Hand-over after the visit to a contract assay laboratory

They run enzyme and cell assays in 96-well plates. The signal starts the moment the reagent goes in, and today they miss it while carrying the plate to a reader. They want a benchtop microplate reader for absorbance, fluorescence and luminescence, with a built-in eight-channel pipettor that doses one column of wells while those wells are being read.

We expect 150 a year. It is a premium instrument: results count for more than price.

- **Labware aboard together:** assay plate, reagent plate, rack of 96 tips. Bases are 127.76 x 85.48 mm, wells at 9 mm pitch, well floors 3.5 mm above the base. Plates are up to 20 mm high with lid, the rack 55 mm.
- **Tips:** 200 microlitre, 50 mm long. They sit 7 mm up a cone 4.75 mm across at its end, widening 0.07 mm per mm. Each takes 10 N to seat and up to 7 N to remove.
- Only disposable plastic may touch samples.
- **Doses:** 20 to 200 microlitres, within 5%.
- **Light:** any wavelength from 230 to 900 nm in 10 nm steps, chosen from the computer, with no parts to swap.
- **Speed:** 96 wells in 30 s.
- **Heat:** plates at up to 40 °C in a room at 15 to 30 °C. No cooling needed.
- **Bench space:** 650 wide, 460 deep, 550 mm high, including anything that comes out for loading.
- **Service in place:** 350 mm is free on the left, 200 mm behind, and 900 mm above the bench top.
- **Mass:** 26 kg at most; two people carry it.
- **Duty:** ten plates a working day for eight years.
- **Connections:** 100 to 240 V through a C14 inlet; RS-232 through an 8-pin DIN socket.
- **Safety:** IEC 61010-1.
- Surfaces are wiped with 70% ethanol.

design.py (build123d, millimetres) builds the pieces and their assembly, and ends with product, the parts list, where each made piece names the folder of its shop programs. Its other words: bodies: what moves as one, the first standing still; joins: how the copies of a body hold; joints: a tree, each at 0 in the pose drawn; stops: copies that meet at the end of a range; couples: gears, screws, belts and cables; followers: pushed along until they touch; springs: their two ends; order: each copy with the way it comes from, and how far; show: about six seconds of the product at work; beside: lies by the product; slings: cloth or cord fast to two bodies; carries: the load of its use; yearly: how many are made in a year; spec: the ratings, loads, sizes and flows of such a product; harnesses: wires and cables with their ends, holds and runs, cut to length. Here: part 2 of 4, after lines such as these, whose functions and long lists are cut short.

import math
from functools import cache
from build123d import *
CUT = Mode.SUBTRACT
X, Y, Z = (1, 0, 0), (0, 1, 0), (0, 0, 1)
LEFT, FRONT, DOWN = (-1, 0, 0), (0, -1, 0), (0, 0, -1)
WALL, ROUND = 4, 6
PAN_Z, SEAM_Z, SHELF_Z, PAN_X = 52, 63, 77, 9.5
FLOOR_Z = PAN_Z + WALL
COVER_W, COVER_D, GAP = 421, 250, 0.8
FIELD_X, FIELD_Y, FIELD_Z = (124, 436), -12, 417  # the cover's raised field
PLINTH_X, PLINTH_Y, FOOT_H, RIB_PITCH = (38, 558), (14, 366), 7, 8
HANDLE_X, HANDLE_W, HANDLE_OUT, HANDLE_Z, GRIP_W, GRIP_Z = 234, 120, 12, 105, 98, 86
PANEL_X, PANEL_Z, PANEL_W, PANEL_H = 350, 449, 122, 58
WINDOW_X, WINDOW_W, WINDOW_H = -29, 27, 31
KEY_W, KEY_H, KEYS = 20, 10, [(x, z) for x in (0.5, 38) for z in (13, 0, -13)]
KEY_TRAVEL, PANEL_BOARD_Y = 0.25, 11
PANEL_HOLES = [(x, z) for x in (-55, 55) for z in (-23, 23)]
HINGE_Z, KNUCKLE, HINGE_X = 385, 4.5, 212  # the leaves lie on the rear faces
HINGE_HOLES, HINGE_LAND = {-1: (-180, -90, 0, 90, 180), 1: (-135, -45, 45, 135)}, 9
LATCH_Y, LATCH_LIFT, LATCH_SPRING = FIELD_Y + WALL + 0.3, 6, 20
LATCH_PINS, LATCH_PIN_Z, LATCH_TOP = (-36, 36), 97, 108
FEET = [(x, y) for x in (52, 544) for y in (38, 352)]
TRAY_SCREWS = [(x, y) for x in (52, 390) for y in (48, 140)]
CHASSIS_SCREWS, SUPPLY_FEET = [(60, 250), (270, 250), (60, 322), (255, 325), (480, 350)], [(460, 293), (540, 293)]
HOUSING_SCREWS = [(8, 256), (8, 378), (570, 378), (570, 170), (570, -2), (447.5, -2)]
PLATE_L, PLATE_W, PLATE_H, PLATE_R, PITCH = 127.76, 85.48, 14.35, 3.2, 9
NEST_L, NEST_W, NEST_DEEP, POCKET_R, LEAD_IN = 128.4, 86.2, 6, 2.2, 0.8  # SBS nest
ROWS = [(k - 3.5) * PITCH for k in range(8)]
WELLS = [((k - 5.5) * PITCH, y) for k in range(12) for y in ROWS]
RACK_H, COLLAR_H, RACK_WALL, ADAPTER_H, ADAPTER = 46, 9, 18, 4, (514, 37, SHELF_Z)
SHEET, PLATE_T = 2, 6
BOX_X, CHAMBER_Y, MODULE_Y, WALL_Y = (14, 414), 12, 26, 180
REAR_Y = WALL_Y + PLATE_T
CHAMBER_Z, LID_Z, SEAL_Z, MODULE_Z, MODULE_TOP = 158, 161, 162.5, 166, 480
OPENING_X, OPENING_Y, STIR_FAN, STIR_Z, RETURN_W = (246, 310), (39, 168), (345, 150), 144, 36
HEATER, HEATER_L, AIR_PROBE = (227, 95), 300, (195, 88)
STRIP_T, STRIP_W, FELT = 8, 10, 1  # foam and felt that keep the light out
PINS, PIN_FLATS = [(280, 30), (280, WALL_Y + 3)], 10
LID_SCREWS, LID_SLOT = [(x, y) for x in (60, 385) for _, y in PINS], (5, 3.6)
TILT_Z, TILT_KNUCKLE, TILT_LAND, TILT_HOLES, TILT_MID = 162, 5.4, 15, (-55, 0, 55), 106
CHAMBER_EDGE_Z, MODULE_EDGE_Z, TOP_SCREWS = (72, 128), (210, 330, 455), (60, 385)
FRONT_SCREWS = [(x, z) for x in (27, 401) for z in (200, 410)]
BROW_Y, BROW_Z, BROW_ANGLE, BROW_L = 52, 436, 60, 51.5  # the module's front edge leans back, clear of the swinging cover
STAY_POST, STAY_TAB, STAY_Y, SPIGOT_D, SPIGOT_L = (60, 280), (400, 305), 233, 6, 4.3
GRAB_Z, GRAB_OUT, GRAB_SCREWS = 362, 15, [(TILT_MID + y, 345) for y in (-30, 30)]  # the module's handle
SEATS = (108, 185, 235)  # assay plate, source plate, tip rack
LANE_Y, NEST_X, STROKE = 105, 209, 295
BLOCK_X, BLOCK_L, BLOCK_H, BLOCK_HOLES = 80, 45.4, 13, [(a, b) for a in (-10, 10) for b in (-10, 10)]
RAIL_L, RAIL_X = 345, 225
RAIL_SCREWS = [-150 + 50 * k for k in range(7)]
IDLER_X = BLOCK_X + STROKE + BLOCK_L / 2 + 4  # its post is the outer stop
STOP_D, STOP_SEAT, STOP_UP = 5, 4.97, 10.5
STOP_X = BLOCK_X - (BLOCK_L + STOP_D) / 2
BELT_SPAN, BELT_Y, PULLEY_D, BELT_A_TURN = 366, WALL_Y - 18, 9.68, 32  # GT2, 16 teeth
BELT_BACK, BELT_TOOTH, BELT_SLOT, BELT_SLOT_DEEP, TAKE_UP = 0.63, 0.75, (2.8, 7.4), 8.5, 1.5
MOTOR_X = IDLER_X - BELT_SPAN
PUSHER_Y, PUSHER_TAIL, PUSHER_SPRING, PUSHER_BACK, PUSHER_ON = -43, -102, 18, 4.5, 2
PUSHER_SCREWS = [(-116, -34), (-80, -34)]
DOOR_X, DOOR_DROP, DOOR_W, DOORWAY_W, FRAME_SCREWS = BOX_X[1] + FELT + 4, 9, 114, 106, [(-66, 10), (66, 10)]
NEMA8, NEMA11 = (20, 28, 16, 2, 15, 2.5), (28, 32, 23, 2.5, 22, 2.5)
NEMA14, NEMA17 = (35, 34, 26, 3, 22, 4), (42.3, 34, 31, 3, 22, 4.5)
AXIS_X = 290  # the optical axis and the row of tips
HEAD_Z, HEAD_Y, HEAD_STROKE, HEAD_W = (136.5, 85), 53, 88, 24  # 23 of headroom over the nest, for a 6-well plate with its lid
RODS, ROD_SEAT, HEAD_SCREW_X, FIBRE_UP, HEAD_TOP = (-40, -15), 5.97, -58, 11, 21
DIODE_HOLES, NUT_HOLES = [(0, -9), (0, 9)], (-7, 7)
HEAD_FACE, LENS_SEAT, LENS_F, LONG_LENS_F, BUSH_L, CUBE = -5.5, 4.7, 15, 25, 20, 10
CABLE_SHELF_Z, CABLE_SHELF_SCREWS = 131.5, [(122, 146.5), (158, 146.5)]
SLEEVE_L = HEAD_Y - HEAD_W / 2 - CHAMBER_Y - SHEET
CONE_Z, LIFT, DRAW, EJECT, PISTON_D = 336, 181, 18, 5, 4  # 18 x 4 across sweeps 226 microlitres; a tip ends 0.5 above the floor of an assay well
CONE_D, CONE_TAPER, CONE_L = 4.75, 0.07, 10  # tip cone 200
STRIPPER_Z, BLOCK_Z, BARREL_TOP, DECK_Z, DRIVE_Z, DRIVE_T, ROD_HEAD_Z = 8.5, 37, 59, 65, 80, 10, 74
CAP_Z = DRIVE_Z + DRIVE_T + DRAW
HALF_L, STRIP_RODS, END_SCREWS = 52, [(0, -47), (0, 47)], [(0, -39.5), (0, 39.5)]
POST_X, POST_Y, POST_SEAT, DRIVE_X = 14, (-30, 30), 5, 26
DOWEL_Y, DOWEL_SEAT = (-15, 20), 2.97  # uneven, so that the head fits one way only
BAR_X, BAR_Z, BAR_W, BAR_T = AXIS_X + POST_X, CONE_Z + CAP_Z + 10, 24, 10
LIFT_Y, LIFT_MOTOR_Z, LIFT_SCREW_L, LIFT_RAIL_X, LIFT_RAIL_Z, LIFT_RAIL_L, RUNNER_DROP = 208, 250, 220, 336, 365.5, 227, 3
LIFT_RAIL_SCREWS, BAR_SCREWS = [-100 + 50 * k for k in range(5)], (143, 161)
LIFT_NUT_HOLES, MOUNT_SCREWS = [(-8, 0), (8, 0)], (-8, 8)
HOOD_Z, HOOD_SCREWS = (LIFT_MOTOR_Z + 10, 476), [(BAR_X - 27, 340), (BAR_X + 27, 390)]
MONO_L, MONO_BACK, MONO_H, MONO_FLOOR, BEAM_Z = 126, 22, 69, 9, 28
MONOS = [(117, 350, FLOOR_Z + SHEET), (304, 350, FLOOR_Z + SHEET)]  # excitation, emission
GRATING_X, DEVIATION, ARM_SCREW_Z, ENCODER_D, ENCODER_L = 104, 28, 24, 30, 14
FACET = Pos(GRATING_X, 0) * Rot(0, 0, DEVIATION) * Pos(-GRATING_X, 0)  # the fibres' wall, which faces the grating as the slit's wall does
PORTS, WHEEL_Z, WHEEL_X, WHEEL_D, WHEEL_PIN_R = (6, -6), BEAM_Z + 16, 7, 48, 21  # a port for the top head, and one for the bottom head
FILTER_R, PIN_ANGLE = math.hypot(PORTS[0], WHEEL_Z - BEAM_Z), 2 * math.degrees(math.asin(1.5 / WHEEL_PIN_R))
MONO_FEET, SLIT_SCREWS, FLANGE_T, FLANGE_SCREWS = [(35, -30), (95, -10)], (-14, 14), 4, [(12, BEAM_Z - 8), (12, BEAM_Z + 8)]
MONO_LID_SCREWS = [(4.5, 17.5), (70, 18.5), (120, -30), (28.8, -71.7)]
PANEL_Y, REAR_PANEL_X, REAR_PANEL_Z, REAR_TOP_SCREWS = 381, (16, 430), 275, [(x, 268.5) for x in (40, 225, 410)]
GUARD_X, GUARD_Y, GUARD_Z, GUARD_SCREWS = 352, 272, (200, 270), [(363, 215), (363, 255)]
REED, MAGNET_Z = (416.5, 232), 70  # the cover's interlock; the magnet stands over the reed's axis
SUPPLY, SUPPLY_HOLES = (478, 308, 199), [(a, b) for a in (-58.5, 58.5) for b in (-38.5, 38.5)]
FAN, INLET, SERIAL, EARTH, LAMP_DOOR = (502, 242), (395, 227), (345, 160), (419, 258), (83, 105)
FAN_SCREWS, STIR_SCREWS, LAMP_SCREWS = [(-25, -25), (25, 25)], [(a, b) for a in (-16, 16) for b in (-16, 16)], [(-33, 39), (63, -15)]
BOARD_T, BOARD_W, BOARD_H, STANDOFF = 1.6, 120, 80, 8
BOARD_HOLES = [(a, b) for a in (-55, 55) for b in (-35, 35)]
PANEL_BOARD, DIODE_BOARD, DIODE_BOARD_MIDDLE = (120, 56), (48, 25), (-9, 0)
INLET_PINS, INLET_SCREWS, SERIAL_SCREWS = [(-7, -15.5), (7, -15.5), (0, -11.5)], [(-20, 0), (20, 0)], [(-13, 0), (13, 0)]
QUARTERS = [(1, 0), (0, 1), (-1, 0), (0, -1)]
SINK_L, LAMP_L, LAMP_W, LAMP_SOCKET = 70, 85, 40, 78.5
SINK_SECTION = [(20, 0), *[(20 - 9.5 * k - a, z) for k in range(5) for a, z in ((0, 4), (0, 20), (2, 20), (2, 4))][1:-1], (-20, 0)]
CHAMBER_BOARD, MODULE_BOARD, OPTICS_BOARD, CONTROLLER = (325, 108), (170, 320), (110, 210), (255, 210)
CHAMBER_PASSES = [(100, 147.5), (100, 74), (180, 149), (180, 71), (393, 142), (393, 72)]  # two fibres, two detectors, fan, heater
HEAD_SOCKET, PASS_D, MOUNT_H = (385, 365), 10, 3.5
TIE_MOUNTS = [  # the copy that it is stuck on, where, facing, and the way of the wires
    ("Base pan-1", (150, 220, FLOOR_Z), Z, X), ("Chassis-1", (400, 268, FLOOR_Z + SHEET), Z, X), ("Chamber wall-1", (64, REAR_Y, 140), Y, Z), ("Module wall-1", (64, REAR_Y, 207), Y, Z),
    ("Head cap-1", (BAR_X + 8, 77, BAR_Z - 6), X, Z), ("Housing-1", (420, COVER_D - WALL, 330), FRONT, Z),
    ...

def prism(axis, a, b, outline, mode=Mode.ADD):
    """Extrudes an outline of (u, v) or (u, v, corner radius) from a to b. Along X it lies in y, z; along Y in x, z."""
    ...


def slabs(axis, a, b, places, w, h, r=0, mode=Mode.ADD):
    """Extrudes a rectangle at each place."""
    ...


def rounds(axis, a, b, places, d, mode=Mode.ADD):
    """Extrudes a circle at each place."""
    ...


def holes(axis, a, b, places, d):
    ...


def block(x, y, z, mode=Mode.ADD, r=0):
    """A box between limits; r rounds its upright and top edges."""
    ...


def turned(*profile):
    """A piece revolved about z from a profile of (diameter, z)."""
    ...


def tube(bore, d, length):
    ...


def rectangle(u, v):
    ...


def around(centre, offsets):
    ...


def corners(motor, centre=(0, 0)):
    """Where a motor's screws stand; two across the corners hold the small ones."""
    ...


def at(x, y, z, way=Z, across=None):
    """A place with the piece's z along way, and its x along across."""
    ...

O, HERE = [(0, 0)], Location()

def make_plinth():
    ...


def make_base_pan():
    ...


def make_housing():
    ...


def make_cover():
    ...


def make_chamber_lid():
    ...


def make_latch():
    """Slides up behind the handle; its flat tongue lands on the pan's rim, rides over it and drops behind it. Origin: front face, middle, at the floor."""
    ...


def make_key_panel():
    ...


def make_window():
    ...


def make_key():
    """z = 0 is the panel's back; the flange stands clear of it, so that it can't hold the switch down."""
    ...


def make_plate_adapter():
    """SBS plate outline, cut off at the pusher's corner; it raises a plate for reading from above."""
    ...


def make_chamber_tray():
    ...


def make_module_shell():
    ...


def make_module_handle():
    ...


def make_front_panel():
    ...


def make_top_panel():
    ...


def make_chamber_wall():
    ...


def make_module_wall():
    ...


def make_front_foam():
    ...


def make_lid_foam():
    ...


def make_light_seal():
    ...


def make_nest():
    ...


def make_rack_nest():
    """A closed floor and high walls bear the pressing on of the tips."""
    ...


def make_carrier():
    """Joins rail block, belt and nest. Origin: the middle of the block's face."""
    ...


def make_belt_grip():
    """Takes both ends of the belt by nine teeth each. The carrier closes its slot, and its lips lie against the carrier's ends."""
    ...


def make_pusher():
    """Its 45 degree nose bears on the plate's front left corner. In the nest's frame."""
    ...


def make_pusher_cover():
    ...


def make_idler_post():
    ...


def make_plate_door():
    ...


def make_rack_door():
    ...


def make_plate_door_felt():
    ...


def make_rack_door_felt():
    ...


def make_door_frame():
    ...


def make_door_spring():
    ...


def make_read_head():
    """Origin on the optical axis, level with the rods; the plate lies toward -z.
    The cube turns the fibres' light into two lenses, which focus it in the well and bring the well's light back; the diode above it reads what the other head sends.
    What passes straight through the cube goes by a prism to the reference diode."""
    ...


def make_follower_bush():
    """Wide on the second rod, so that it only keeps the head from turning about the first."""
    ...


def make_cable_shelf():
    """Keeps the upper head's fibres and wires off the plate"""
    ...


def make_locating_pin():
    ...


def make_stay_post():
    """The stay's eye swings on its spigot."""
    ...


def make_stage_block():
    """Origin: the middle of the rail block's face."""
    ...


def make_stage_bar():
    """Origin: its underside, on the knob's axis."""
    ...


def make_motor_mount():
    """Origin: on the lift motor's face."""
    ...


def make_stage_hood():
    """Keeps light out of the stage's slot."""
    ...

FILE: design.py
def make_knob():
    """Tapped for a steel stud."""
    return turned((6, 0), (12, 0), (12, 4), (24, 4), (25, 4.5), (25, 14), (23, 15), (6, 15))


# Pipettor head; origin at the end of the cones, in the middle of the row

def make_barrel():
    """Cylinder and nose cone in one: tip cone 200, with a seat for the O-ring at its top."""
    seat, shoulder = BARREL_TOP - 1.3, STRIPPER_Z + SHEET
    wide = CONE_D + CONE_TAPER * CONE_L
    return turned((2, 0), (CONE_D - 0.6, 0), (CONE_D + CONE_TAPER * 0.5, 0.5), (wide, CONE_L), (wide, shoulder), (6.97, shoulder), (6.97, BARREL_TOP - 3), (8.4, BARREL_TOP - 3), (8.4, BARREL_TOP),
                  (5.65, BARREL_TOP), (5.65, seat), (4.2, seat), (4.2, 20), (2, 20))


def make_piston():
    """Its head floats in the drive plate, so that the barrel alone guides it."""
    top, tip = DRIVE_Z + DRIVE_T, BARREL_TOP - DRAW - 5
    return turned((0, tip), (PISTON_D - 0.6, tip), (PISTON_D, tip + 1), (PISTON_D, top - 2), (6, top - 2), (6, top), (0, top))


def make_barrel_block():
    with BuildPart() as barrels:
        slabs(Z, BLOCK_Z, BARREL_TOP, O, 16, 2 * HALF_L, 2)
        slabs(Z, BARREL_TOP - 3, BARREL_TOP, O, 20, 72.4, mode=CUT)
        holes(Z, BLOCK_Z, BARREL_TOP, [(0, y) for y in ROWS], 7)
        holes(Z, BLOCK_Z, BARREL_TOP, STRIP_RODS, 4.1)
        holes(Z, BARREL_TOP - 9, BARREL_TOP, END_SCREWS, 3)
    return barrels.part


def make_head_deck():
    """Clamps the barrels and their seals, and carries the posts and the motor."""
    z = (BARREL_TOP, DECK_Z)
    with BuildPart() as deck:
        prism(Z, *z, [(-8, -HALF_L, 2), (8, -HALF_L, 2), (21, -36, 4), (DRIVE_X + 18, -18, 4), (DRIVE_X + 18, 18, 4), (21, 36, 4), (8, HALF_L, 2), (-8, HALF_L, 2)])
        holes(Z, *z, [(0, y) for y in ROWS], 4.6)
        holes(Z, *z, STRIP_RODS, 6.4)
        holes(Z, *z, END_SCREWS, 3.4)
        holes(Z, *z, [(POST_X, y) for y in POST_Y], POST_SEAT)
        holes(Z, *z, [(DRIVE_X, 0)], 22.2)
        holes(Z, *z, corners(NEMA14, (DRIVE_X, 0)), 3.4)
    return deck.part


def make_drive_plate():
    """The screw pushes beside the row of pistons, so each post has two PTFE-lined bushes. Their bosses stop on the deck."""
    z, posts = (DRIVE_Z, DRIVE_Z + DRIVE_T), [(POST_X, y) for y in POST_Y]
    with BuildPart() as plate:
        prism(Z, *z, [(-6, -HALF_L, 2), (5, -HALF_L, 2), (21, -34, 4), (21, -16, 4), (DRIVE_X + 7, -12, 4), (DRIVE_X + 7, 12, 4), (21, 16, 4), (21, 34, 4), (5, HALF_L, 2), (-6, HALF_L, 2)])
        holes(Z, *z, [(0, y) for y in ROWS], 4.8)
        holes(Z, z[1] - 2, z[1], [(0, y) for y in ROWS], 6.8)
        rounds(Z, z[1] - BUSH_L, z[0], posts, 12)
        holes(Z, z[1] - BUSH_L, z[1], posts, 8)
        holes(Z, *z, [(DRIVE_X, 0)], 7.2)
        holes(Z, *z, [(DRIVE_X, y) for y in NUT_HOLES], 2.5)
        holes(Z, *z, END_SCREWS, 3)
    return plate.part


def make_piston_keeper():
    z = DRIVE_Z + DRIVE_T
    with BuildPart() as keeper:
        slabs(Z, z, z + SHEET, O, 10, 90, 2)
        holes(Z, z, z + SHEET, END_SCREWS, 3.4)
    return keeper.part


def make_guide_post():
    with BuildPart() as post:
        rounds(Z, DECK_Z, CAP_Z, O, 5.97)
        rounds(Z, BARREL_TOP + 1, DECK_Z, O, POST_SEAT - 0.02)  # spigot in the deck
        holes(Z, BARREL_TOP + 1, BARREL_TOP + 15, O, 3)
        holes(Z, CAP_Z - 9, CAP_Z, O, 3)
    return post.part


def make_head_cap():
    """The mounting plate: two pins and a thread for the knob."""
    z, posts = (CAP_Z, CAP_Z + 10), [(POST_X, y) for y in POST_Y]
    with BuildPart() as cap:
        slabs(Z, *z, [(POST_X, 0)], 16, 74, 3)
        holes(Z, *z, [(POST_X, 0)], 6)
        holes(Z, *z, [(POST_X, y) for y in DOWEL_Y], DOWEL_SEAT)
        holes(Z, *z, posts, 3.4)
        holes(Z, z[1] - 4, z[1], posts, 6)
    return cap.part


def make_stripper():
    z = (STRIPPER_Z, STRIPPER_Z + SHEET)
    with BuildPart() as stripper:
        slabs(Z, *z, O, 14, 2 * HALF_L, 3)
        holes(Z, *z, [(0, y) for y in ROWS], 5.8)
        holes(Z, *z, STRIP_RODS, 2.9)
    return stripper.part


def make_stripper_rod():
    z = STRIPPER_Z + SHEET
    with BuildPart() as rod:
        add(turned((0, z), (4, z), (4, ROD_HEAD_Z), (6, ROD_HEAD_Z), (6, DRIVE_Z), (0, DRIVE_Z)))
        holes(Z, z, z + 6, O, 2.5)
    return rod.part


# Monochromators; origin on the floor, at the outside of the slit's wall, under the beam

def facet(u, v):
    """A point given square to the fibres' wall."""
    return tuple((FACET * Pos(u, v)).position)[:2]


def monochromator_outline():
    knee = GRATING_X * math.tan(math.radians(DEVIATION / 2))
    return [(x, y, 3) for x, y in ((0, MONO_BACK), (0, -knee), facet(0, -32), (MONO_L, -34), (MONO_L, MONO_BACK))]


def make_monochromator():
    """Slit and fibre ports both look at the middle of the grating."""
    knee, end, back = (GRATING_X - WALL) * math.tan(math.radians(DEVIATION / 2)), MONO_L - WALL, MONO_BACK - WALL
    with BuildPart() as ports:
        rounds(X, 0, WALL, [(v, BEAM_Z) for v in PORTS], 6)
        rounds(X, 0, WALL, [(0, WHEEL_Z)], 15.1)
        rounds(X, 0, WALL, corners(NEMA8, (0, WHEEL_Z)), 2.2)
        rounds(X, 0, WALL, [(0, WHEEL_Z + WHEEL_PIN_R)], DOWEL_SEAT)
    with BuildPart() as body:
        prism(Z, 0, MONO_H, monochromator_outline())
        prism(Z, MONO_FLOOR, MONO_H, [(x, y, 8.5) for x, y in ((WALL, back - 3), (WALL, -knee), facet(WALL, -28), (106, -38.4), (end, -18), (end, back), (84, back), (76, back - 3))], CUT)
        add(FACET * ports.part, mode=CUT)
        holes(Z, MONO_H - 7, MONO_H, MONO_LID_SCREWS, 3)
        holes(Z, 0, MONO_FLOOR, MONO_FEET, 4)
        holes(X, 0, WALL, [(0, BEAM_Z)], 8)
        holes(X, 0, WALL, [(0, BEAM_Z + z) for z in SLIT_SCREWS], 3)
        holes(Y, back - 5, MONO_BACK, FLANGE_SCREWS, 3)
    return body.part


def make_monochromator_lid():
    z = (MONO_H, MONO_H + SHEET)
    with BuildPart() as lid:
        prism(Z, *z, monochromator_outline())
        holes(Z, *z, [(GRATING_X, 0)], 22.2)
        holes(Z, *z, MONO_LID_SCREWS + corners(NEMA14, (GRATING_X, 0)), 3.4)
    return lid.part


def make_port_flange():
    """Carries the lamp or the photomultiplier. Its ear is screwed on from behind."""
    t, half, screws = FLANGE_T, LAMP_W / 2, [(0, BEAM_Z + z) for z in SLIT_SCREWS]
    with BuildPart() as flange:
        prism(Z, BEAM_Z - half, BEAM_Z + half, [(-t, -half), (0, -half), (0, MONO_BACK), (18, MONO_BACK), (18, MONO_BACK + t), (-t, MONO_BACK + t)])
        holes(X, -t, 0, [(0, BEAM_Z)], 10)
        holes(X, -t, 0, screws, 3.4)
        holes(X, -2, 0, screws, 6)
        holes(Y, MONO_BACK, MONO_BACK + t, FLANGE_SCREWS, 3.4)
    return flange.part


def make_grating_arm():
    """Origin on the motor's axis at the beam's height; the grating's face lies just behind that axis."""
    top = ARM_SCREW_Z + 4
    with BuildPart() as arm:
        prism(Y, -12.5, 12.5, [(6, -12.5), (11, -12.5), (11, top), (-6, top), (-6, 14), (6, 14)])
        holes(Z, 14, top, O, 5)
        holes(X, 0, 11, [(0, ARM_SCREW_Z)], 3)
    return arm.part


def make_filter_wheel():
    """It opens one head's port, through a filter or an empty hole, and shuts the other's. At home, against its pin, it shuts both."""
    places = [(FILTER_R * a, FILTER_R * b) for a, b in QUARTERS]
    with BuildPart() as wheel:
        rounds(Z, 0, 3, O, WHEEL_D)
        rounds(Z, 3, 9, O, 12)
        holes(Z, 0, 9, O, 4)
        holes(Z, 0, 3, places, 8)
        holes(Z, 1, 3, places, 10.1)
        holes(Z, 0, 3, [(WHEEL_PIN_R / math.sqrt(2),) * 2], DOWEL_SEAT)
        holes(X, 0, 6, [(0, 6)], 3)
    return wheel.part


def make_slit():
    with BuildPart() as slit:
        slabs(Z, 0, 0.5, O, 12, 36, 1)
        slabs(Z, 0, 0.5, O, 1, 6, mode=CUT)
        holes(Z, 0, 0.5, [(0, v) for v in SLIT_SCREWS], 3.4)
    return slit.part


def make_heat_sink():
    """An extrusion, bonded on the lamp's housing."""
    with BuildPart() as sink:
        prism(X, 0, SINK_L, SINK_SECTION)
    return sink.part


# Springs, at their fitted lengths

def make_latch_spring():
    return tube(4.8, 6, LATCH_SPRING)


def make_pusher_spring():
    return tube(3.5, 4.4, PUSHER_SPRING)


def make_stripper_spring():
    return tube(4.8, 5.8, ROD_HEAD_Z - BARREL_TOP)


# Boards

def board(w, h, screws, d=3.2, middle=(0, 0)):
    with BuildPart() as bare:
        slabs(Z, 0, BOARD_T, [middle], w, h)
        holes(Z, 0, BOARD_T, screws, d)
    return bare.part


def make_axis_board():
    return board(BOARD_W, BOARD_H, BOARD_HOLES)


def make_controller_board():
    return board(BOARD_W, BOARD_H, BOARD_HOLES)


def make_panel_board():
    return board(*PANEL_BOARD, PANEL_HOLES)


def make_diode_board():
    return board(*DIODE_BOARD, DIODE_HOLES, 2.7, DIODE_BOARD_MIDDLE)


# Bought parts, drawn simply

@cache
def screw(kind, d, length):
    """Origin under the head; the shank points to -z."""
    across, high, key = {"cap": (1.5 * d + 1 if d > 2 else 3.8, d, 0.8), "button": (1.9 * d, 0.55 * d, 0.65), "pan": (1.9 * d, 0.83 * d, 0.5)}[kind]
    head = {"cap": [(across, 0.9 * high), (0.9 * across, high)], "button": [(across, 0.15 * high), (0.8 * across, 0.62 * high), (0.42 * across, high)],
            "pan": [(across, 0.55 * high), (0.66 * across, high)]}[kind]
    tip = [(0.2 * d, -length), (d, 0.8 * d - length)] if kind == "pan" else [(0.77 * d, -length), (d, 0.12 * d - length)]
    with BuildPart() as piece:
        add(turned((0, -length), *tip, (d, 0), (across, 0), *head, (0, high)))
        with BuildSketch(Plane.XY.offset(high)):
            RegularPolygon(key * d / 2, 6, major_radius=False)
        extrude(amount=-0.55 * high, mode=CUT)
    return piece.part


def grub(d, length):
    return turned((0, -length), (0.77 * d, -length), (d, 0.12 * d - length), (d, 0), (d / 2, 0), (d / 2, -0.4 * length), (0, -0.4 * length))


def dowel(d, length):
    return turned((0, 0), (0.8 * d, 0), (d, 0.1 * d), (d, length - 0.1 * d), (0.8 * d, length), (0, length))


def clinch_nut(d):
    shank, body, high = {3: (4.2, 6.3, 1.5), 4: (5.4, 7.9, 2)}[d]
    return turned((d, -0.9), (shank, -0.9), (shank, 0), (body, 0), (body, high), (d, high))


def hexagon(flats, high, bore, deep, stud=0):
    with BuildPart() as piece:
        with BuildSketch():
            RegularPolygon(flats / 2, 6, major_radius=False)
        extrude(amount=high)
        holes(Z, high - deep, high, O, bore)
        if stud:
            rounds(Z, -stud, 0, O, bore)
    return piece.part


def make_lock_nut():
    with BuildPart() as nut:
        add(hexagon(7, 3.2, 4, 3.2))
        add(turned((4, 3.2), (6.6, 3.2), (5.6, 5), (4, 5)))
    return nut.part


def make_e_clip():
    with BuildPart() as clip:
        add(tube(3.2, 7, 0.6))
        block((0, 4), (-1.4, 1.4), (0, 0.6), CUT)
    return clip.part


def make_wing_screw():
    with BuildPart() as wing:
        add(turned((0, -8), (4, -8), (4, 0), (9, 0), (7, 5), (0, 5)))
        prism(Y, -1, 1, [(-3, 2), (3, 2), (10, 6, 2), (9, 11, 2), (0, 5), (-9, 11, 2), (-10, 6, 2)])
    return wing.part


@cache
def motor(size):
    """Origin on the flange's face; the body lies toward -z."""
    side, length, pitch, thread, pilot, deep = size
    with BuildPart() as body:
        slabs(Z, -length, 0, O, side, side)
        chamfer(body.edges().filter_by(Axis.Z), side / 10)
        rounds(Z, 0, 2, O, pilot)
        holes(Z, -deep, 0, rectangle(*[(-pitch / 2, pitch / 2)] * 2), thread)
        holes(Z, -12, 2, O, 8.1 if side > 40 else 4.1 if side < 25 else 5.1)
    return body.part


def make_grating_motor():
    with BuildPart() as unit:
        add(motor(NEMA14))
        rounds(Z, -NEMA14[1] - ENCODER_L, -NEMA14[1], O, ENCODER_D)
    return unit.part


@cache
def shaft(d, length, flat=0):
    with BuildPart() as rotor:
        rounds(Z, -11.9, length, O, d)
        if flat:
            block((d / 2 - 0.5, d), (-d, d), (length - flat, length), CUT)
    return rotor.part


def lead_nut(bore, barrel, screws, hole):
    with BuildPart() as nut:
        rounds(Z, -10, 0, O, barrel)
        slabs(Z, 0, 3, O, 2 * screws + 6, barrel + 3, 3)
        holes(Z, -10, 3, O, bore)
        holes(Z, 0, 3, [(-screws, 0), (screws, 0)], hole)
    return nut.part


def rail(length):
    """Miniature profile rail, size 12."""
    places = [(25 * k, 0) for k in range(-int((length - 10) // 50), int((length - 10) // 50) + 1)]
    side = [(6, 0), (6, 3.6), (5, 4.6), (5, 5.4), (6, 6.4), (6, 8)]
    with BuildPart() as bar:
        prism(X, -length / 2, length / 2, side + [(-y, z) for y, z in side[::-1]])
        holes(Z, 0, 8, places, 3.5)
        holes(Z, 3.5, 8, places, 6)
    return bar.part


def make_rail_block():
    side = [(6.05, 3), (6.05, 3.65), (5.05, 4.65), (5.05, 5.35), (6.05, 6.35), (6.05, 8.05)]
    with BuildPart() as runner:
        prism(X, -BLOCK_L / 2, BLOCK_L / 2, [(13.5, BLOCK_H), (13.5, 3)] + side + [(-y, z) for y, z in side[::-1]] + [(-13.5, 3), (-13.5, BLOCK_H)])
        holes(Z, BLOCK_H - 3.5, BLOCK_H, BLOCK_HOLES, 3)
    return runner.part


def make_pulley():
    with BuildPart() as pulley:
        add(turned((5, 0), (13, 0), (13, 7), (14, 7), (14, 8), (PULLEY_D, 8), (PULLEY_D, 15), (14, 15), (14, 16), (5, 16)))
        holes(X, 0, 7, [(0, 3.5)], 3)
    return pulley.part


def make_grommet():
    """Slit along one side, and pushed in from behind the wall; a bead holds it."""
    return turned((3.4, -1), (PASS_D - 0.6, -1), (PASS_D + 0.8, -0.2), (PASS_D, 0), (PASS_D, PLATE_T), (PASS_D + 3, PLATE_T), (PASS_D + 3, PLATE_T + 1.5), (3.4, PLATE_T + 1.5))


def make_tie_mount():
    """The wires run along x; the tie passes under the saddle."""
    with BuildPart() as mount:
        slabs(Z, 0, 1, O, 12, 12, 1)
        slabs(Z, 1, MOUNT_H, O, 8, 4)
        slabs(Z, 1, 2.4, O, 3.2, 4, mode=CUT)
    return mount.part


def make_fibre_port():
    """SMA 905 bush on an M6 stud."""
    return turned((3.2, -4), (5, -4), (6, -3.5), (6, 0), (8, 0), (8, 2), (6.35, 2), (6.35, 7), (3.2, 7))


def make_idler():
    return turned((4, 0), (14, 0), (14, 1), (PULLEY_D, 1), (PULLEY_D, 8), (14, 8), (14, 9), (4, 9))


def make_belt():
    with BuildPart() as belt:
        with BuildSketch():
            SlotCenterToCenter(BELT_SPAN, PULLEY_D + 2 * BELT_BACK)
            SlotCenterToCenter(BELT_SPAN, PULLEY_D, mode=CUT)
        extrude(amount=3, both=True)
    return belt.part


def hinge_leaf(side, length, width, knuckle, land, screws, hole):
    """One leaf of a piano hinge, open flat on z = 0, its pin along y; the leaf at side -1 holds the pin."""
    r, pin = knuckle / 2, knuckle - 2
    with BuildPart() as leaf:
        block(sorted((0, side * width)), (-length / 2, length / 2), (0, 1))
        rounds(Y, -length / 2, length / 2, [(0, r)], knuckle)
        slabs(Z, 0, knuckle, [(0, y + 10) for y in range(-length // 2 + 10 * (side + 1), length // 2, 40)], knuckle + 0.6, 20.2, mode=CUT)
        rounds(Y, -length / 2, length / 2, [(0, r)], pin + 0.06 * (side > 0), CUT if side > 0 else Mode.ADD)
        holes(Z, 0, 1, [(side * land, y) for y in screws], hole)
    return leaf.part


def fan(side, thick, hole):
    with BuildPart() as frame:
        slabs(Z, 0, thick, O, side, side, 3)
        holes(Z, 0, thick, O, side - 3)
        holes(Z, 0, thick, rectangle(*[(-0.5 * (side - 8 - 2 * (side > 50)), 0.5 * (side - 8 - 2 * (side > 50)))] * 2), hole)
        rounds(Z, 0, thick, O, side / 2)
        slabs(Z, 0, 1.5, O, side - 1, 3)
        slabs(Z, 0, 1.5, O, 3, side - 1)
    return frame.part


def make_supply():
    """The terminals lie at +x."""
    with BuildPart() as supply:
        block((-79.5, 62.5), (-48.5, 48.5), (0, 30))
        block((62.5, 79.5), (-48.5, 48.5), (0, 1.5))
        block((62.5, 77.5), (-46, 22), (0, 17))
        block((62.5, 79.5), (-46, 22), (17, 18))  # terminal cover
        slabs(Z, 28, 30, [(8 * k - 68, y) for k in range(16) for y in (-24, 24)], 3, 28, mode=CUT)
        holes(Z, 0, 2.5, SUPPLY_HOLES, 3)
    return supply.part


def make_inlet():
    """C14 inlet with fuse drawer and rocker."""
    with BuildPart() as inlet:
        prism(Z, 0, 3, [(-15.5, -25.75), (15.5, -25.75), (25, -3), (25, 3), (15.5, 25.75), (-15.5, 25.75), (-25, 3), (-25, -3)])
        slabs(Z, -24, 0, O, 27.1, 47.1, 2.3)
        prism(Z, -13.5, 3, around((0, -13.5), [(-12.3, -8.3), (12.3, -8.3), (12.3, 3.3), (7.3, 8.3), (-7.3, 8.3), (-12.3, 3.3)]), CUT)
        slabs(Z, -13.5, 1.5, INLET_PINS, 2, 4)
        slabs(Z, -32, -24, INLET_PINS, 0.8, 4.8)
        prism(Y, 7.7, 20.3, [(-8.8, 3), (8.8, 3), (8.8, 3.5), (0, 4), (-8.8, 6.5)])
        holes(Z, 0, 3, INLET_SCREWS, 3.4)
    return inlet.part


def make_serial_socket():
    with BuildPart() as socket:
        slabs(Z, 0, 1, O, 33, 19, 8)
        rounds(Z, -14, 0, O, 15)
        holes(Z, -9, 1, O, 13.6)
        rounds(Z, -9, 0, O, 11.6)
        holes(Z, 0, 1, SERIAL_SCREWS, 3.2)
    return socket.part


def port_unit(w, h, length):
    """Lamp or photomultiplier module, with its window and two threads at z = 0."""
    with BuildPart() as unit:
        slabs(Z, 0, length, O, w, h, 1)
        holes(Z, 0, 3, O, 10)
        holes(Z, 0, 7, [(0, v) for v in SLIT_SCREWS], 3)
    return unit.part


def make_flash_lamp():
    with BuildPart() as lamp:
        add(port_unit(LAMP_W, LAMP_W, LAMP_L))
        slabs(Y, -LAMP_W / 2, 6 - LAMP_W / 2, [(0, LAMP_SOCKET)], 12.6, 6, mode=CUT)  # JST XH socket
    return lamp.part


def make_head_socket():
    """M12 socket, A-coded; origin behind its flange."""
    return turned((0, -19), (8, -19), (8, -15), (15, -15), (16, -14.5), (16, 0), (20, 0), (20, 4), (12, 4), (12, -5.5), (8.2, -5.5), (8.2, 3.5), (0, 3.5))


def make_air_probe():
    with BuildPart() as probe:
        add(hexagon(10, 5, 3, 1))
        add(turned((0, -56), (3, -56), (4, -55), (4, -PLATE_T), (6, -PLATE_T), (6, 0), (0, 0)))
    return probe.part


def make_prism():
    with BuildPart() as glass:
        prism(Y, -CUBE / 2, CUBE / 2, [(0, -CUBE / 2), (CUBE, CUBE / 2), (0, CUBE / 2)])
    return glass.part


def make_grating():
    with BuildPart() as grating:
        block((0, 6), (-12.5, 12.5), (-12.5, 12.5))
        with Locations((1.8 - 100, 0, 0)):
            Sphere(100, rotation=(0, 0, 90), mode=CUT)
    return grating.part


def lens(focus):
    """Plano-convex, 12 across, in fused silica."""
    r = 0.458 * focus
    top = (0, 1.5 + r - math.sqrt(r * r - 36))
    with BuildPart() as lens:
        with BuildSketch(Plane.XZ):
            with BuildLine():
                TangentArc(top, (6, 1.5), tangent=(1, 0))
                Polyline((6, 1.5), (6, 0), (0, 0), top)
            make_face()
        revolve(axis=Axis.Z)
    return lens.part


def make_heater():
    with BuildPart() as heater:
        slabs(Z, 0, 1.5, O, HEATER_L, 140, 3)
        slabs(Z, 1.5, 6, [(HEATER_L / 2 - 12, 55)], 14, 18, 2)  # the mat's own sensor, and its cut-out
    return heater.part


def make_switch():
    with BuildPart() as switch:
        slabs(Z, 0, 3.5, O, 6, 6)
        holes(Z, 2.5 - KEY_TRAVEL, 3.5, O, 3.6)
    return switch.part


def make_microplate():
    with BuildPart() as plate:
        slabs(Z, 0, 2.41, O, PLATE_L, PLATE_W, PLATE_R)
        slabs(Z, 2.41, PLATE_H, O, 123.5, 81.5, 2)
        holes(Z, 3.5, PLATE_H, WELLS, 6.5)
    return plate.part


def make_tip_rack():
    with BuildPart() as rack:
        slabs(Z, 0, 6.1, O, PLATE_L, PLATE_W, PLATE_R)
        slabs(Z, 6.1, RACK_H, O, 123.5, 81.5, 2)
        rounds(Z, RACK_H, RACK_H + COLLAR_H, WELLS, 7)
        holes(Z, RACK_H, RACK_H + COLLAR_H, WELLS, 5.2)
    return rack.part


def make_stay():
    """Cord with two eyes; it hangs slack until the module is tilted."""
    (a, za), (b, zb), low, r = STAY_POST, STAY_TAB, 181, 60
    with BuildPart() as stay:
        with BuildLine(Plane.XZ.offset(-STAY_Y)) as way:
            FilletPolyline((a, za - 4), (a, low), (b, low), (b, zb - 4), radius=r)
        with BuildSketch(Plane((a, STAY_Y, za - 4))):
            Circle(1.2)
        sweep(path=way.line)
        rounds(Y, STAY_Y - 2, STAY_Y + 2, [STAY_POST, STAY_TAB], 11)
        holes(Y, STAY_Y - 2, STAY_Y + 2, [STAY_POST], SPIGOT_D + 0.2)
        holes(Y, STAY_Y - 2, STAY_Y + 2, [STAY_TAB], 5.8)
    return stay.part


def lying_cord(d, centre, turns, first, last, plug):
    """A cord coiled on the bench; first and last are the points of its tails, each ending in a plug of this length, width and height."""
    steps = round(12 * turns)
    coil = [(centre[0] + (80 - d * k / 18) * math.cos(k * math.tau / 12), centre[1] + (58 - d * k / 18) * math.sin(k * math.tau / 12), d * (0.55 + k / 11)) for k in range(1, steps)]
    with BuildPart() as cord:
        with BuildLine() as way:
            Spline(*first[::-1], *coil, *last)
        with BuildSketch(Plane(way.line @ 0, z_dir=way.line % 0)):
            Circle(d / 2)
        sweep(path=way.line)
        for (ax, ay, _), (bx, by, _) in (first[-2:], last[-2:]):
            with Locations(at(bx, by, plug[2] / 2, Z, (bx - ax, by - ay, 0))):
                Box(*plug)
    return cord.part


def on_y(y, places, way, across=None):
    return [at(x, y, z, way, across) for x, z in places]


def on_x(x, places, way):
    return [at(x, y, z, way) for y, z in places]


def on_z(z, places, way=Z):
    return [at(x, y, z, way) for x, y in places]


def copies(piece, *places, within=(Location(),)):
    """The piece at each place, in each of the frames."""
    return [frame * place * piece for frame in within for group in places for place in (group if isinstance(group, list) else [group])]

if __name__ == "__main__":
    levels = [Pos(0, 0, seat + 1) for seat in SEATS]
    nests = [Pos(NEST_X, LANE_Y, seat) for seat in SEATS]
    doors = [Pos(DOOR_X, LANE_Y, seat - DOOR_DROP) for seat in SEATS]
    heads = [Pos(AXIS_X, HEAD_Y, HEAD_Z[0]), Pos(AXIS_X, HEAD_Y, HEAD_Z[1]) * Rot(180, 0, 0)]
    head_motors = on_y(REAR_Y, [(AXIS_X + HEAD_SCREW_X, z) for z in HEAD_Z], FRONT)
    drive, pulley, idler = at(MOTOR_X, REAR_Y, 0, FRONT), at(MOTOR_X, BELT_Y + 11.5, 0, FRONT), at(IDLER_X, WALL_Y, 0, FRONT)
    carrier, stage, bar = Pos(BLOCK_X, WALL_Y - BLOCK_H, 0), Pos(LIFT_RAIL_X, WALL_Y - BLOCK_H, BAR_Z + BAR_T / 2 - RUNNER_DROP), Pos(BAR_X, LANE_Y, BAR_Z)
    pipettor, lift = [Pos(AXIS_X, LANE_Y, CONE_Z)], Pos(BAR_X, LIFT_Y, LIFT_MOTOR_Z)
    monos, zero_order, port = [Pos(*m) for m in MONOS], Rot(0, 0, DEVIATION / 2), at(-FLANGE_T, 0, BEAM_Z, LEFT)
    grating, grating_motor = Pos(GRATING_X, 0, BEAM_Z) * zero_order, at(GRATING_X, 0, MONO_H + SHEET, DOWN)
    wheel_motor, home = FACET * at(0, 0, WHEEL_Z, X), Rot(0, 0, 45 + PIN_ANGLE)
    wheel, slit_screws = wheel_motor * home * Pos(0, 0, WHEEL_X), [(0, BEAM_Z + z) for z in SLIT_SCREWS]
    panel, lid_hinge, tilt_hinge = at(PANEL_X, 2, PANEL_Z, FRONT), at(HINGE_X, COVER_D, HINGE_Z, Y, Z), at(BOX_X[0], TILT_MID, TILT_Z, LEFT, Z)
    keys, key = [panel * Pos(*k) for k in KEYS], make_key()
    latch_pins = [(HANDLE_X + x, LATCH_PIN_Z) for x in LATCH_PINS]
    tilt_screws = [(TILT_MID + y, TILT_Z + s * TILT_LAND) for s in (-1, 1) for y in TILT_HOLES]
    edge_screws = [(WALL_Y + 3, z) for z in CHAMBER_EDGE_Z + MODULE_EDGE_Z]
    wall_boards = around(CHAMBER_BOARD, BOARD_HOLES) + around(MODULE_BOARD, BOARD_HOLES)
    rear_boards = around(OPTICS_BOARD, BOARD_HOLES) + around(CONTROLLER, BOARD_HOLES)
    inlet_screws, serial_screws, lamp_screws = around(INLET, INLET_SCREWS), around(SERIAL, SERIAL_SCREWS), around(LAMP_DOOR, LAMP_SCREWS)
    rear, deck, row = PANEL_Y + SHEET, FLOOR_Z + SHEET, [Pos(0, y) for y in ROWS]
    assembly = Compound(children=[
        HERE * make_plinth(),  # Plinth-1
        *copies(turned((4.4, 0), (22, 0), (19, -FOOT_H), (9, -FOOT_H), (9, -2.5), (4.4, -2.5)), on_z(FOOT_H, FEET)),  # Foot
        *copies(screw("pan", 4.2, 13), on_z(FOOT_H - 2.5, FEET, DOWN)),  # Foot screw
        Pos(*FAN, FOOT_H - 2) * Box(70, 70, 4),  # Air filter-1
        HERE * make_base_pan(),  # Base pan-1
        *copies(screw("pan", 4.2, 19), on_z(deck, TRAY_SCREWS + CHASSIS_SCREWS), on_z(deck + SHEET, SUPPLY_FEET)),  # Base screw
        HERE * make_housing(),  # Housing-1
        *copies(screw("pan", 4.2, 16), on_z(PAN_Z + 5, HOUSING_SCREWS, DOWN)),  # Housing screw
        Pos(*ADAPTER) * make_plate_adapter(),  # Plate adapter-1
        HERE * make_cover(),  # Cover-1
        at(FIELD_X[1] - WALL, REED[1], MAGNET_Z, LEFT) * turned((0, 0), (10, 0), (10, 3), (0, 3)),  # Cover magnet-1
        lid_hinge * hinge_leaf(-1, 400, 16, KNUCKLE, HINGE_LAND, HINGE_HOLES[-1], 3.2),  # Cover hinge fixed leaf-1
        lid_hinge * hinge_leaf(1, 400, 16, KNUCKLE, HINGE_LAND, HINGE_HOLES[1], 3.2),  # Cover hinge moving leaf-1
        *copies(screw("pan", 2.9, 9.5), on_y(COVER_D + 1, [(HINGE_X + x, HINGE_Z + s * HINGE_LAND) for s in (-1, 1) for x in HINGE_HOLES[s]], Y)),  # Hinge screw
        Pos(HANDLE_X, LATCH_Y, 0) * make_latch(),  # Latch-1
        *copies(make_latch_spring(), on_z(LATCH_TOP, [(HANDLE_X + x, LATCH_Y + 4.5) for x in LATCH_PINS])),  # Latch spring
        *copies(tube(3.2, 12, 1), on_y(LATCH_Y + 4.3, latch_pins, Y)),  # Latch washer
        *copies(screw("pan", 2.9, 9.5), on_y(LATCH_Y + 5.3, latch_pins, Y)),  # Latch screw
        panel * make_key_panel(),  # Key panel-1
        panel * Pos(WINDOW_X, 0) * make_window(),  # Window-1
        *copies(key, keys[:2]),  # Arrow key
        keys[2] * key,  # Heat key-1
        *copies(key, keys[3:]),  # Drawer key
        *copies(make_switch(), Pos(0, 0, 2 - PANEL_BOARD_Y), within=keys),  # Switch
        *copies(turned((0, 2.5), (3.5, 2.5), (3.5, 7), (0, 7)), Pos(0, 0, 2 - PANEL_BOARD_Y), within=keys),  # Switch button
        at(PANEL_X, PANEL_BOARD_Y + BOARD_T, PANEL_Z, FRONT) * make_panel_board(),  # Panel board-1
        *copies(screw("pan", 2.9, 9.5), on_y(PANEL_BOARD_Y + BOARD_T, around((PANEL_X, PANEL_Z), PANEL_HOLES), Y)),  # Panel screw
        HERE * make_chamber_tray(),  # Chamber tray-1
        HERE * make_chamber_wall(),  # Chamber wall-1
        HERE * make_chamber_lid(),  # Chamber lid-1
        HERE * make_front_foam(),  # Front foam-1
        HERE * make_lid_foam(),  # Lid foam-1
        HERE * make_light_seal(),  # Light seal-1
        *copies(Box(STRIP_T, STRIP_W, CHAMBER_Z - deck), on_z((CHAMBER_Z + deck) / 2, [(x + s * (SHEET + STRIP_T / 2), CHAMBER_Y + SHEET + STRIP_W / 2) for x, s in zip(BOX_X, (1, -1))])),  # Corner strip
        *copies(screw("button", 3, 10), on_x(BOX_X[0], edge_screws, LEFT), on_x(BOX_X[1], edge_screws, X)),  # Edge screw
        *copies(screw("button", 3, 8), on_z(LID_Z, LID_SCREWS), on_z(MODULE_TOP + SHEET, [(x, WALL_Y + 3) for x in TOP_SCREWS])),  # Lid screw

        *copies(make_locating_pin(), on_z(LID_Z, PINS)),  # Locating pin
        *copies(clinch_nut(3), on_z(CHAMBER_Z - SHEET, (PINS + LID_SCREWS)[::2], DOWN), on_z(FLOOR_Z, around(FAN, FAN_SCREWS), DOWN), on_y(PANEL_Y, inlet_screws + serial_screws + lamp_screws + REAR_TOP_SCREWS, FRONT), on_y(PANEL_Y - SHEET, GUARD_SCREWS, FRONT)),  # Clinch nut M3
        *copies(clinch_nut(4), on_x(BOX_X[0] + SHEET, tilt_screws, X), on_y(MODULE_Y + SHEET, FRONT_SCREWS, Y), on_x(BOX_X[1] - SHEET, GRAB_SCREWS, LEFT)),  # Clinch nut M4
        Pos(*HEATER, deck) * make_heater(),  # Heater-1
        at(AIR_PROBE[0], REAR_Y, AIR_PROBE[1], Y) * make_air_probe(),  # Air probe-1
        Pos(*STIR_FAN, STIR_Z) * fan(40, 10, 3.2),  # Chamber fan-1
        *copies(screw("pan", 2.9, 16), on_z(STIR_Z + 10, around(STIR_FAN, STIR_SCREWS))),  # Chamber fan screw
        *copies(make_grommet(), on_y(WALL_Y, CHAMBER_PASSES, Y)),  # Grommet
        *copies(make_tie_mount(), [at(*place, facing, along) for _, place, facing, along in TIE_MOUNTS]),  # Tie mount
        *copies(rail(RAIL_L), at(RAIL_X, WALL_Y, 0, FRONT), within=levels),  # Drawer rail
        *copies(runner := make_rail_block(), at(BLOCK_X, WALL_Y, 0, FRONT), within=levels),  # Drawer runner
        *copies(screw("cap", 3, 8), on_y(WALL_Y - 3.5, [(RAIL_X + x, seat + 1) for seat in SEATS for x in RAIL_SCREWS] + [(LIFT_RAIL_X, LIFT_RAIL_Z + z) for z in LIFT_RAIL_SCREWS], FRONT)),  # Rail screw
        *copies(dowel(STOP_D, 16), at(STOP_X, REAR_Y, STOP_UP, FRONT), within=levels),  # Stop pin
        *copies(motor(NEMA14), drive, within=levels),  # Drawer motor
        *copies(shaft(5, 22, 15), drive, within=levels),  # Drawer motor shaft
        *copies(tube(3.2, 7, 0.5), on_y(WALL_Y, corners(NEMA14, (MOTOR_X, 0)), FRONT), within=levels),  # Drawer motor washer
        *copies(screw("button", 3, 10), on_y(WALL_Y - 0.5, corners(NEMA14, (MOTOR_X, 0)), FRONT), within=levels),  # Drawer motor screw
        *copies(make_pulley(), pulley, within=levels),  # Pulley
        *copies(grub(3, 4), pulley * at(6, 0, 3.5, X), within=levels),  # Pulley screw
        *copies(make_idler_post(), idler, within=levels),  # Idler post
        *copies(make_idler(), idler * Pos(0, 0, 13.5), within=levels),  # Idler
        *copies(make_e_clip(), idler * Pos(0, 0, 22.62), within=levels),  # Idler clip
        *copies(make_belt(), at(IDLER_X - BELT_SPAN / 2, BELT_Y, 0, FRONT), within=levels),  # Belt
        *copies(make_carrier(), carrier, within=levels),  # Carrier
        *copies(screw("cap", 3, 16), [frame * place for frame in [level * carrier for level in levels] + [stage] for place in on_y(-13, BLOCK_HOLES, FRONT)]),  # Runner screw
        *copies(make_belt_grip(), carrier, within=levels),  # Belt grip
        *copies(screw("cap", 3, 16), on_y(-3.5, [(-10, 0), (10, 0)], Y), within=[level * carrier for level in levels]),  # Nest screw
        *copies(make_nest(), nests[:2]),  # Nest
        nests[2] * make_rack_nest(),  # Rack nest-1
        *copies(make_pusher(), nests),  # Pusher
        *copies(make_pusher_spring(), at(PUSHER_TAIL - PUSHER_SPRING, PUSHER_Y, 2.9, X), within=nests),  # Pusher spring
        *copies(make_pusher_cover(), nests),  # Pusher cover
        *copies(screw("button", 3, 8), on_z(NEST_DEEP + SHEET, PUSHER_SCREWS), within=nests),  # Pusher screw
        *copies(make_microplate(), nests[:2]),  # Microplate
        nests[2] * make_tip_rack(),  # Tip rack-1
        *copies(make_door_frame(), doors),  # Door frame
        *copies(make_plate_door(), doors[:2]),  # Plate door
        doors[2] * make_rack_door(),  # Rack door-1
        *copies(make_plate_door_felt(), doors[:2]),  # Plate door felt
        doors[2] * make_rack_door_felt(),  # Rack door felt-1
        *copies(dowel(3, 142), at(0, -71, 0, Y), within=doors),  # Door pin
        *copies(make_door_spring(), doors),  # Door spring
        *copies(screw("pan", 2.9, 9.5), on_x(-4 - FELT - SHEET, FRAME_SCREWS, LEFT), within=doors),  # Door frame screw
        *copies(dowel(6, REAR_Y - CHAMBER_Y), on_y(CHAMBER_Y, [(AXIS_X + x, z) for z in HEAD_Z for x in RODS], Y)),  # Guide rod
        *copies(tube(5.94, 9, SLEEVE_L), [at(AXIS_X + RODS[0], y, z, Y) for y in (CHAMBER_Y + SHEET, WALL_Y - SLEEVE_L) for z in HEAD_Z]),  # Stop sleeve
        HERE * make_cable_shelf(),  # Cable shelf-1
        *copies(screw("button", 3, 6), on_y(WALL_Y - SHEET, CABLE_SHELF_SCREWS, FRONT)),  # Shelf screw
        *copies(make_read_head(), heads),  # Read head
        *copies(tube(6.11, 8.05, BUSH_L), at(RODS[0], -BUSH_L / 2, 0, Y), within=heads),  # Head bush
        *copies(make_follower_bush(), at(RODS[1], -BUSH_L / 4, 0, Y), within=heads),  # Follower bush
        *copies(lens(LENS_F), [head * at(0, 0, LENS_SEAT, DOWN) for head in heads], heads[0] * Pos(0, 0, HEAD_FACE)),  # Lens
        heads[1] * Pos(0, 0, HEAD_FACE) * lens(LONG_LENS_F),  # Long lens-1
        *copies(Box(CUBE, CUBE, CUBE), Pos(0, 0, FIBRE_UP), within=heads),  # Beam splitter
        *copies(make_prism(), Pos(CUBE / 2, 0, FIBRE_UP), within=heads),  # Prism
        *copies(make_fibre_port(), [head * at(-12, 0, FIBRE_UP, LEFT) for head in heads], [mono * FACET * at(0, v, BEAM_Z, LEFT) for mono in monos for v in PORTS]),  # Fibre port
        *copies(make_diode_board(), at(0, 0, HEAD_TOP + BOARD_T, DOWN), within=heads),  # Diode board
        *copies(screw("button", 2.5, 6), on_z(HEAD_TOP + BOARD_T, DIODE_HOLES), within=heads),  # Diode board screw
        *copies(motor(NEMA11), head_motors),  # Head motor
        *copies(shaft(5, 155), head_motors),  # Head lead screw
        *copies(small_nut := lead_nut(5, 7, NUT_HOLES[1], 2.7), at(HEAD_SCREW_X, HEAD_W / 2, 0, Y), within=heads),  # Head nut
        *copies(screw("button", 2.5, 8), on_y(HEAD_W / 2 + 3, [(HEAD_SCREW_X + x, 0) for x in NUT_HOLES], Y), within=heads),  # Head nut screw
        *copies(screw("button", 2.5, 8), on_z(PLATE_T, corners(NEMA11)), within=head_motors),  # Head motor screw
        *copies(make_axis_board(), on_y(REAR_Y + STANDOFF, [CHAMBER_BOARD, MODULE_BOARD], Y, LEFT), on_y(PANEL_Y - STANDOFF, [OPTICS_BOARD], FRONT)),  # Axis board
        at(CONTROLLER[0], PANEL_Y - STANDOFF, CONTROLLER[1], FRONT) * make_controller_board(),  # Controller board-1
        *copies(hexagon(5.5, STANDOFF, 3, 6, 6), on_y(REAR_Y, wall_boards, Y)),  # Standoff
        *copies(tube(3, 4.2, STANDOFF + SHEET), on_y(rear, rear_boards, FRONT)),  # Clinch standoff
        *copies(screw("button", 3, 6), on_y(REAR_Y + STANDOFF + BOARD_T, wall_boards, Y), on_y(PANEL_Y - STANDOFF - BOARD_T, rear_boards, FRONT)),  # Board screw
        HERE * make_module_shell(),  # Module shell-1
        HERE * make_module_wall(),  # Module wall-1
        HERE * make_module_handle(),  # Module handle-1
        *copies(screw("button", 4, 6), on_x(BOX_X[1] + SHEET, GRAB_SCREWS, X)),  # Handle screw
        HERE * make_front_panel(),  # Front panel-1
        HERE * make_top_panel(),  # Top panel-1
        *copies(Box(BOX_X[1] - BOX_X[0] - 2 * SHEET, STRIP_T, STRIP_W), [Pos(sum(BOX_X) / 2, MODULE_Y + STRIP_T / 2, z + STRIP_W / 2) for z in (MODULE_Z + SHEET, BROW_Z - 8)]),  # Panel strip
        Pos(PINS[1][0], REAR_Y + STRIP_T / 2, MODULE_Z + SHEET + STRIP_W / 2) * Box(20, STRIP_T, STRIP_W),  # Notch strip-1
        at(HEAD_SOCKET[0], WALL_Y, HEAD_SOCKET[1], FRONT) * make_head_socket(),  # Head socket-1
        at(HEAD_SOCKET[0], REAR_Y, HEAD_SOCKET[1], Y) * hexagon(19, 3, 16, 3),  # Head socket nut-1
        *copies(make_wing_screw(), on_y(MODULE_Y - SHEET, FRONT_SCREWS, FRONT)),  # Wing screw
        tilt_hinge * hinge_leaf(-1, 160, 25, TILT_KNUCKLE, TILT_LAND, TILT_HOLES, 4.5),  # Tilt hinge fixed leaf-1
        tilt_hinge * hinge_leaf(1, 160, 25, TILT_KNUCKLE, TILT_LAND, TILT_HOLES, 4.5),  # Tilt hinge moving leaf-1
        *copies(screw("button", 4, 6), on_x(BOX_X[0] - 1, tilt_screws, LEFT)),  # Tilt hinge screw
        at(STAY_POST[0], REAR_Y, STAY_POST[1], Y) * make_stay_post(),  # Stay post-1
        HERE * make_stay(),  # Stay-1
        at(STAY_POST[0], WALL_Y, STAY_POST[1], FRONT) * screw("button", 6, 16),  # Stay post screw-1
        at(STAY_POST[0], STAY_Y - 2 + SPIGOT_L, STAY_POST[1], Y) * screw("button", 4, 12),  # Stay eye screw-1
        at(STAY_TAB[0], STAY_Y - 2, STAY_TAB[1], FRONT) * screw("pan", 5.5, 19),  # Stay tab screw-1
        at(LIFT_RAIL_X, WALL_Y, LIFT_RAIL_Z, FRONT, Z) * rail(LIFT_RAIL_L),  # Lift rail-1
        stage * at(0, BLOCK_H, 0, FRONT, Z) * runner,  # Lift runner-1
        stage * make_stage_block(),  # Stage block-1
        bar * make_stage_bar(),  # Stage bar-1
        *copies(screw("cap", 4, 35), on_x(BAR_X - BAR_W / 2, [(y, BAR_Z + BAR_T / 2) for y in BAR_SCREWS], LEFT)),  # Bar screw
        lift * make_motor_mount(),  # Motor mount-1
        *copies(screw("button", 4, 12), on_y(WALL_Y, [(BAR_X + x, LIFT_MOTOR_Z + 5) for x in MOUNT_SCREWS], FRONT)),  # Mount screw
        lift * motor(NEMA17),  # Lift motor-1
        lift * shaft(8, LIFT_SCREW_L),  # Lift lead screw-1
        at(BAR_X, LIFT_Y, BAR_Z, DOWN) * lead_nut(8, 10.2, LIFT_NUT_HOLES[1][0], 3.4),  # Lift nut-1
        *copies(screw("cap", 3, 14), on_z(10, corners(NEMA17)), within=[lift]),  # Lift motor screw
        *copies(screw("button", 3, 10), on_z(BAR_Z - 3, around((BAR_X, LIFT_Y), LIFT_NUT_HOLES), DOWN)),  # Lift nut screw
        HERE * make_stage_hood(),  # Stage hood-1
        *copies(screw("button", 3, 6), on_y(REAR_Y + 2, HOOD_SCREWS, Y)),  # Hood screw
        bar * Pos(0, 0, BAR_T) * make_knob(),  # Knob-1
        bar * Pos(0, 0, BAR_T + 11) * grub(6, 30),  # Knob stud-1
        *copies(make_barrel_block(), pipettor),  # Barrel block
        *copies(make_barrel(), row, within=pipettor),  # Barrel
        *copies(Torus(2.5, 0.5), on_z(BARREL_TOP - 0.65, [(0, y) for y in ROWS]), within=pipettor),  # Piston seal
        *copies(make_piston(), row, within=pipettor),  # Piston
        *copies(make_head_deck(), pipettor),  # Head deck
        *copies(screw("cap", 3, 12), on_z(DECK_Z, END_SCREWS), on_z(CAP_Z + 6, [(POST_X, y) for y in POST_Y]), on_z(BARREL_TOP - 0.5, [(POST_X, y) for y in POST_Y], DOWN), within=pipettor),  # Head screw
        *copies(tube(3.2, 7, 0.5), on_z(BARREL_TOP, [(POST_X, y) for y in POST_Y], DOWN), within=pipettor),  # Post washer
        *copies(make_guide_post(), on_z(0, [(POST_X, y) for y in POST_Y]), within=pipettor),  # Guide post
        *copies(make_drive_plate(), pipettor),  # Drive plate
        *copies(tube(6, 8, BUSH_L / 2), [Pos(POST_X, y, DRIVE_Z + DRIVE_T - z) for z in (BUSH_L, BUSH_L / 2) for y in POST_Y], within=pipettor),  # Drive bush
        *copies(make_piston_keeper(), pipettor),  # Piston keeper
        *copies(screw("button", 3, 8), on_z(DRIVE_Z + DRIVE_T + SHEET, END_SCREWS), within=pipettor),  # Keeper screw
        *copies(motor(NEMA14), Pos(DRIVE_X, 0, BARREL_TOP), within=pipettor),  # Piston motor
        *copies(shaft(5, 45), Pos(DRIVE_X, 0, BARREL_TOP), within=pipettor),  # Piston lead screw
        *copies(small_nut, at(DRIVE_X, 0, DRIVE_Z, DOWN, Y), within=pipettor),  # Piston nut
        *copies(tube(3.2, 7, 0.5), on_z(DECK_Z, corners(NEMA14, (DRIVE_X, 0))), within=pipettor),  # Piston motor washer
        *copies(screw("button", 3, 10), on_z(DECK_Z + 0.5, corners(NEMA14, (DRIVE_X, 0))), within=pipettor),  # Piston motor screw
        *copies(screw("button", 2.5, 8), on_z(DRIVE_Z - 3, [(DRIVE_X, y) for y in NUT_HOLES], DOWN), within=pipettor),  # Piston drive screw
        *copies(make_head_cap(), pipettor),  # Head cap
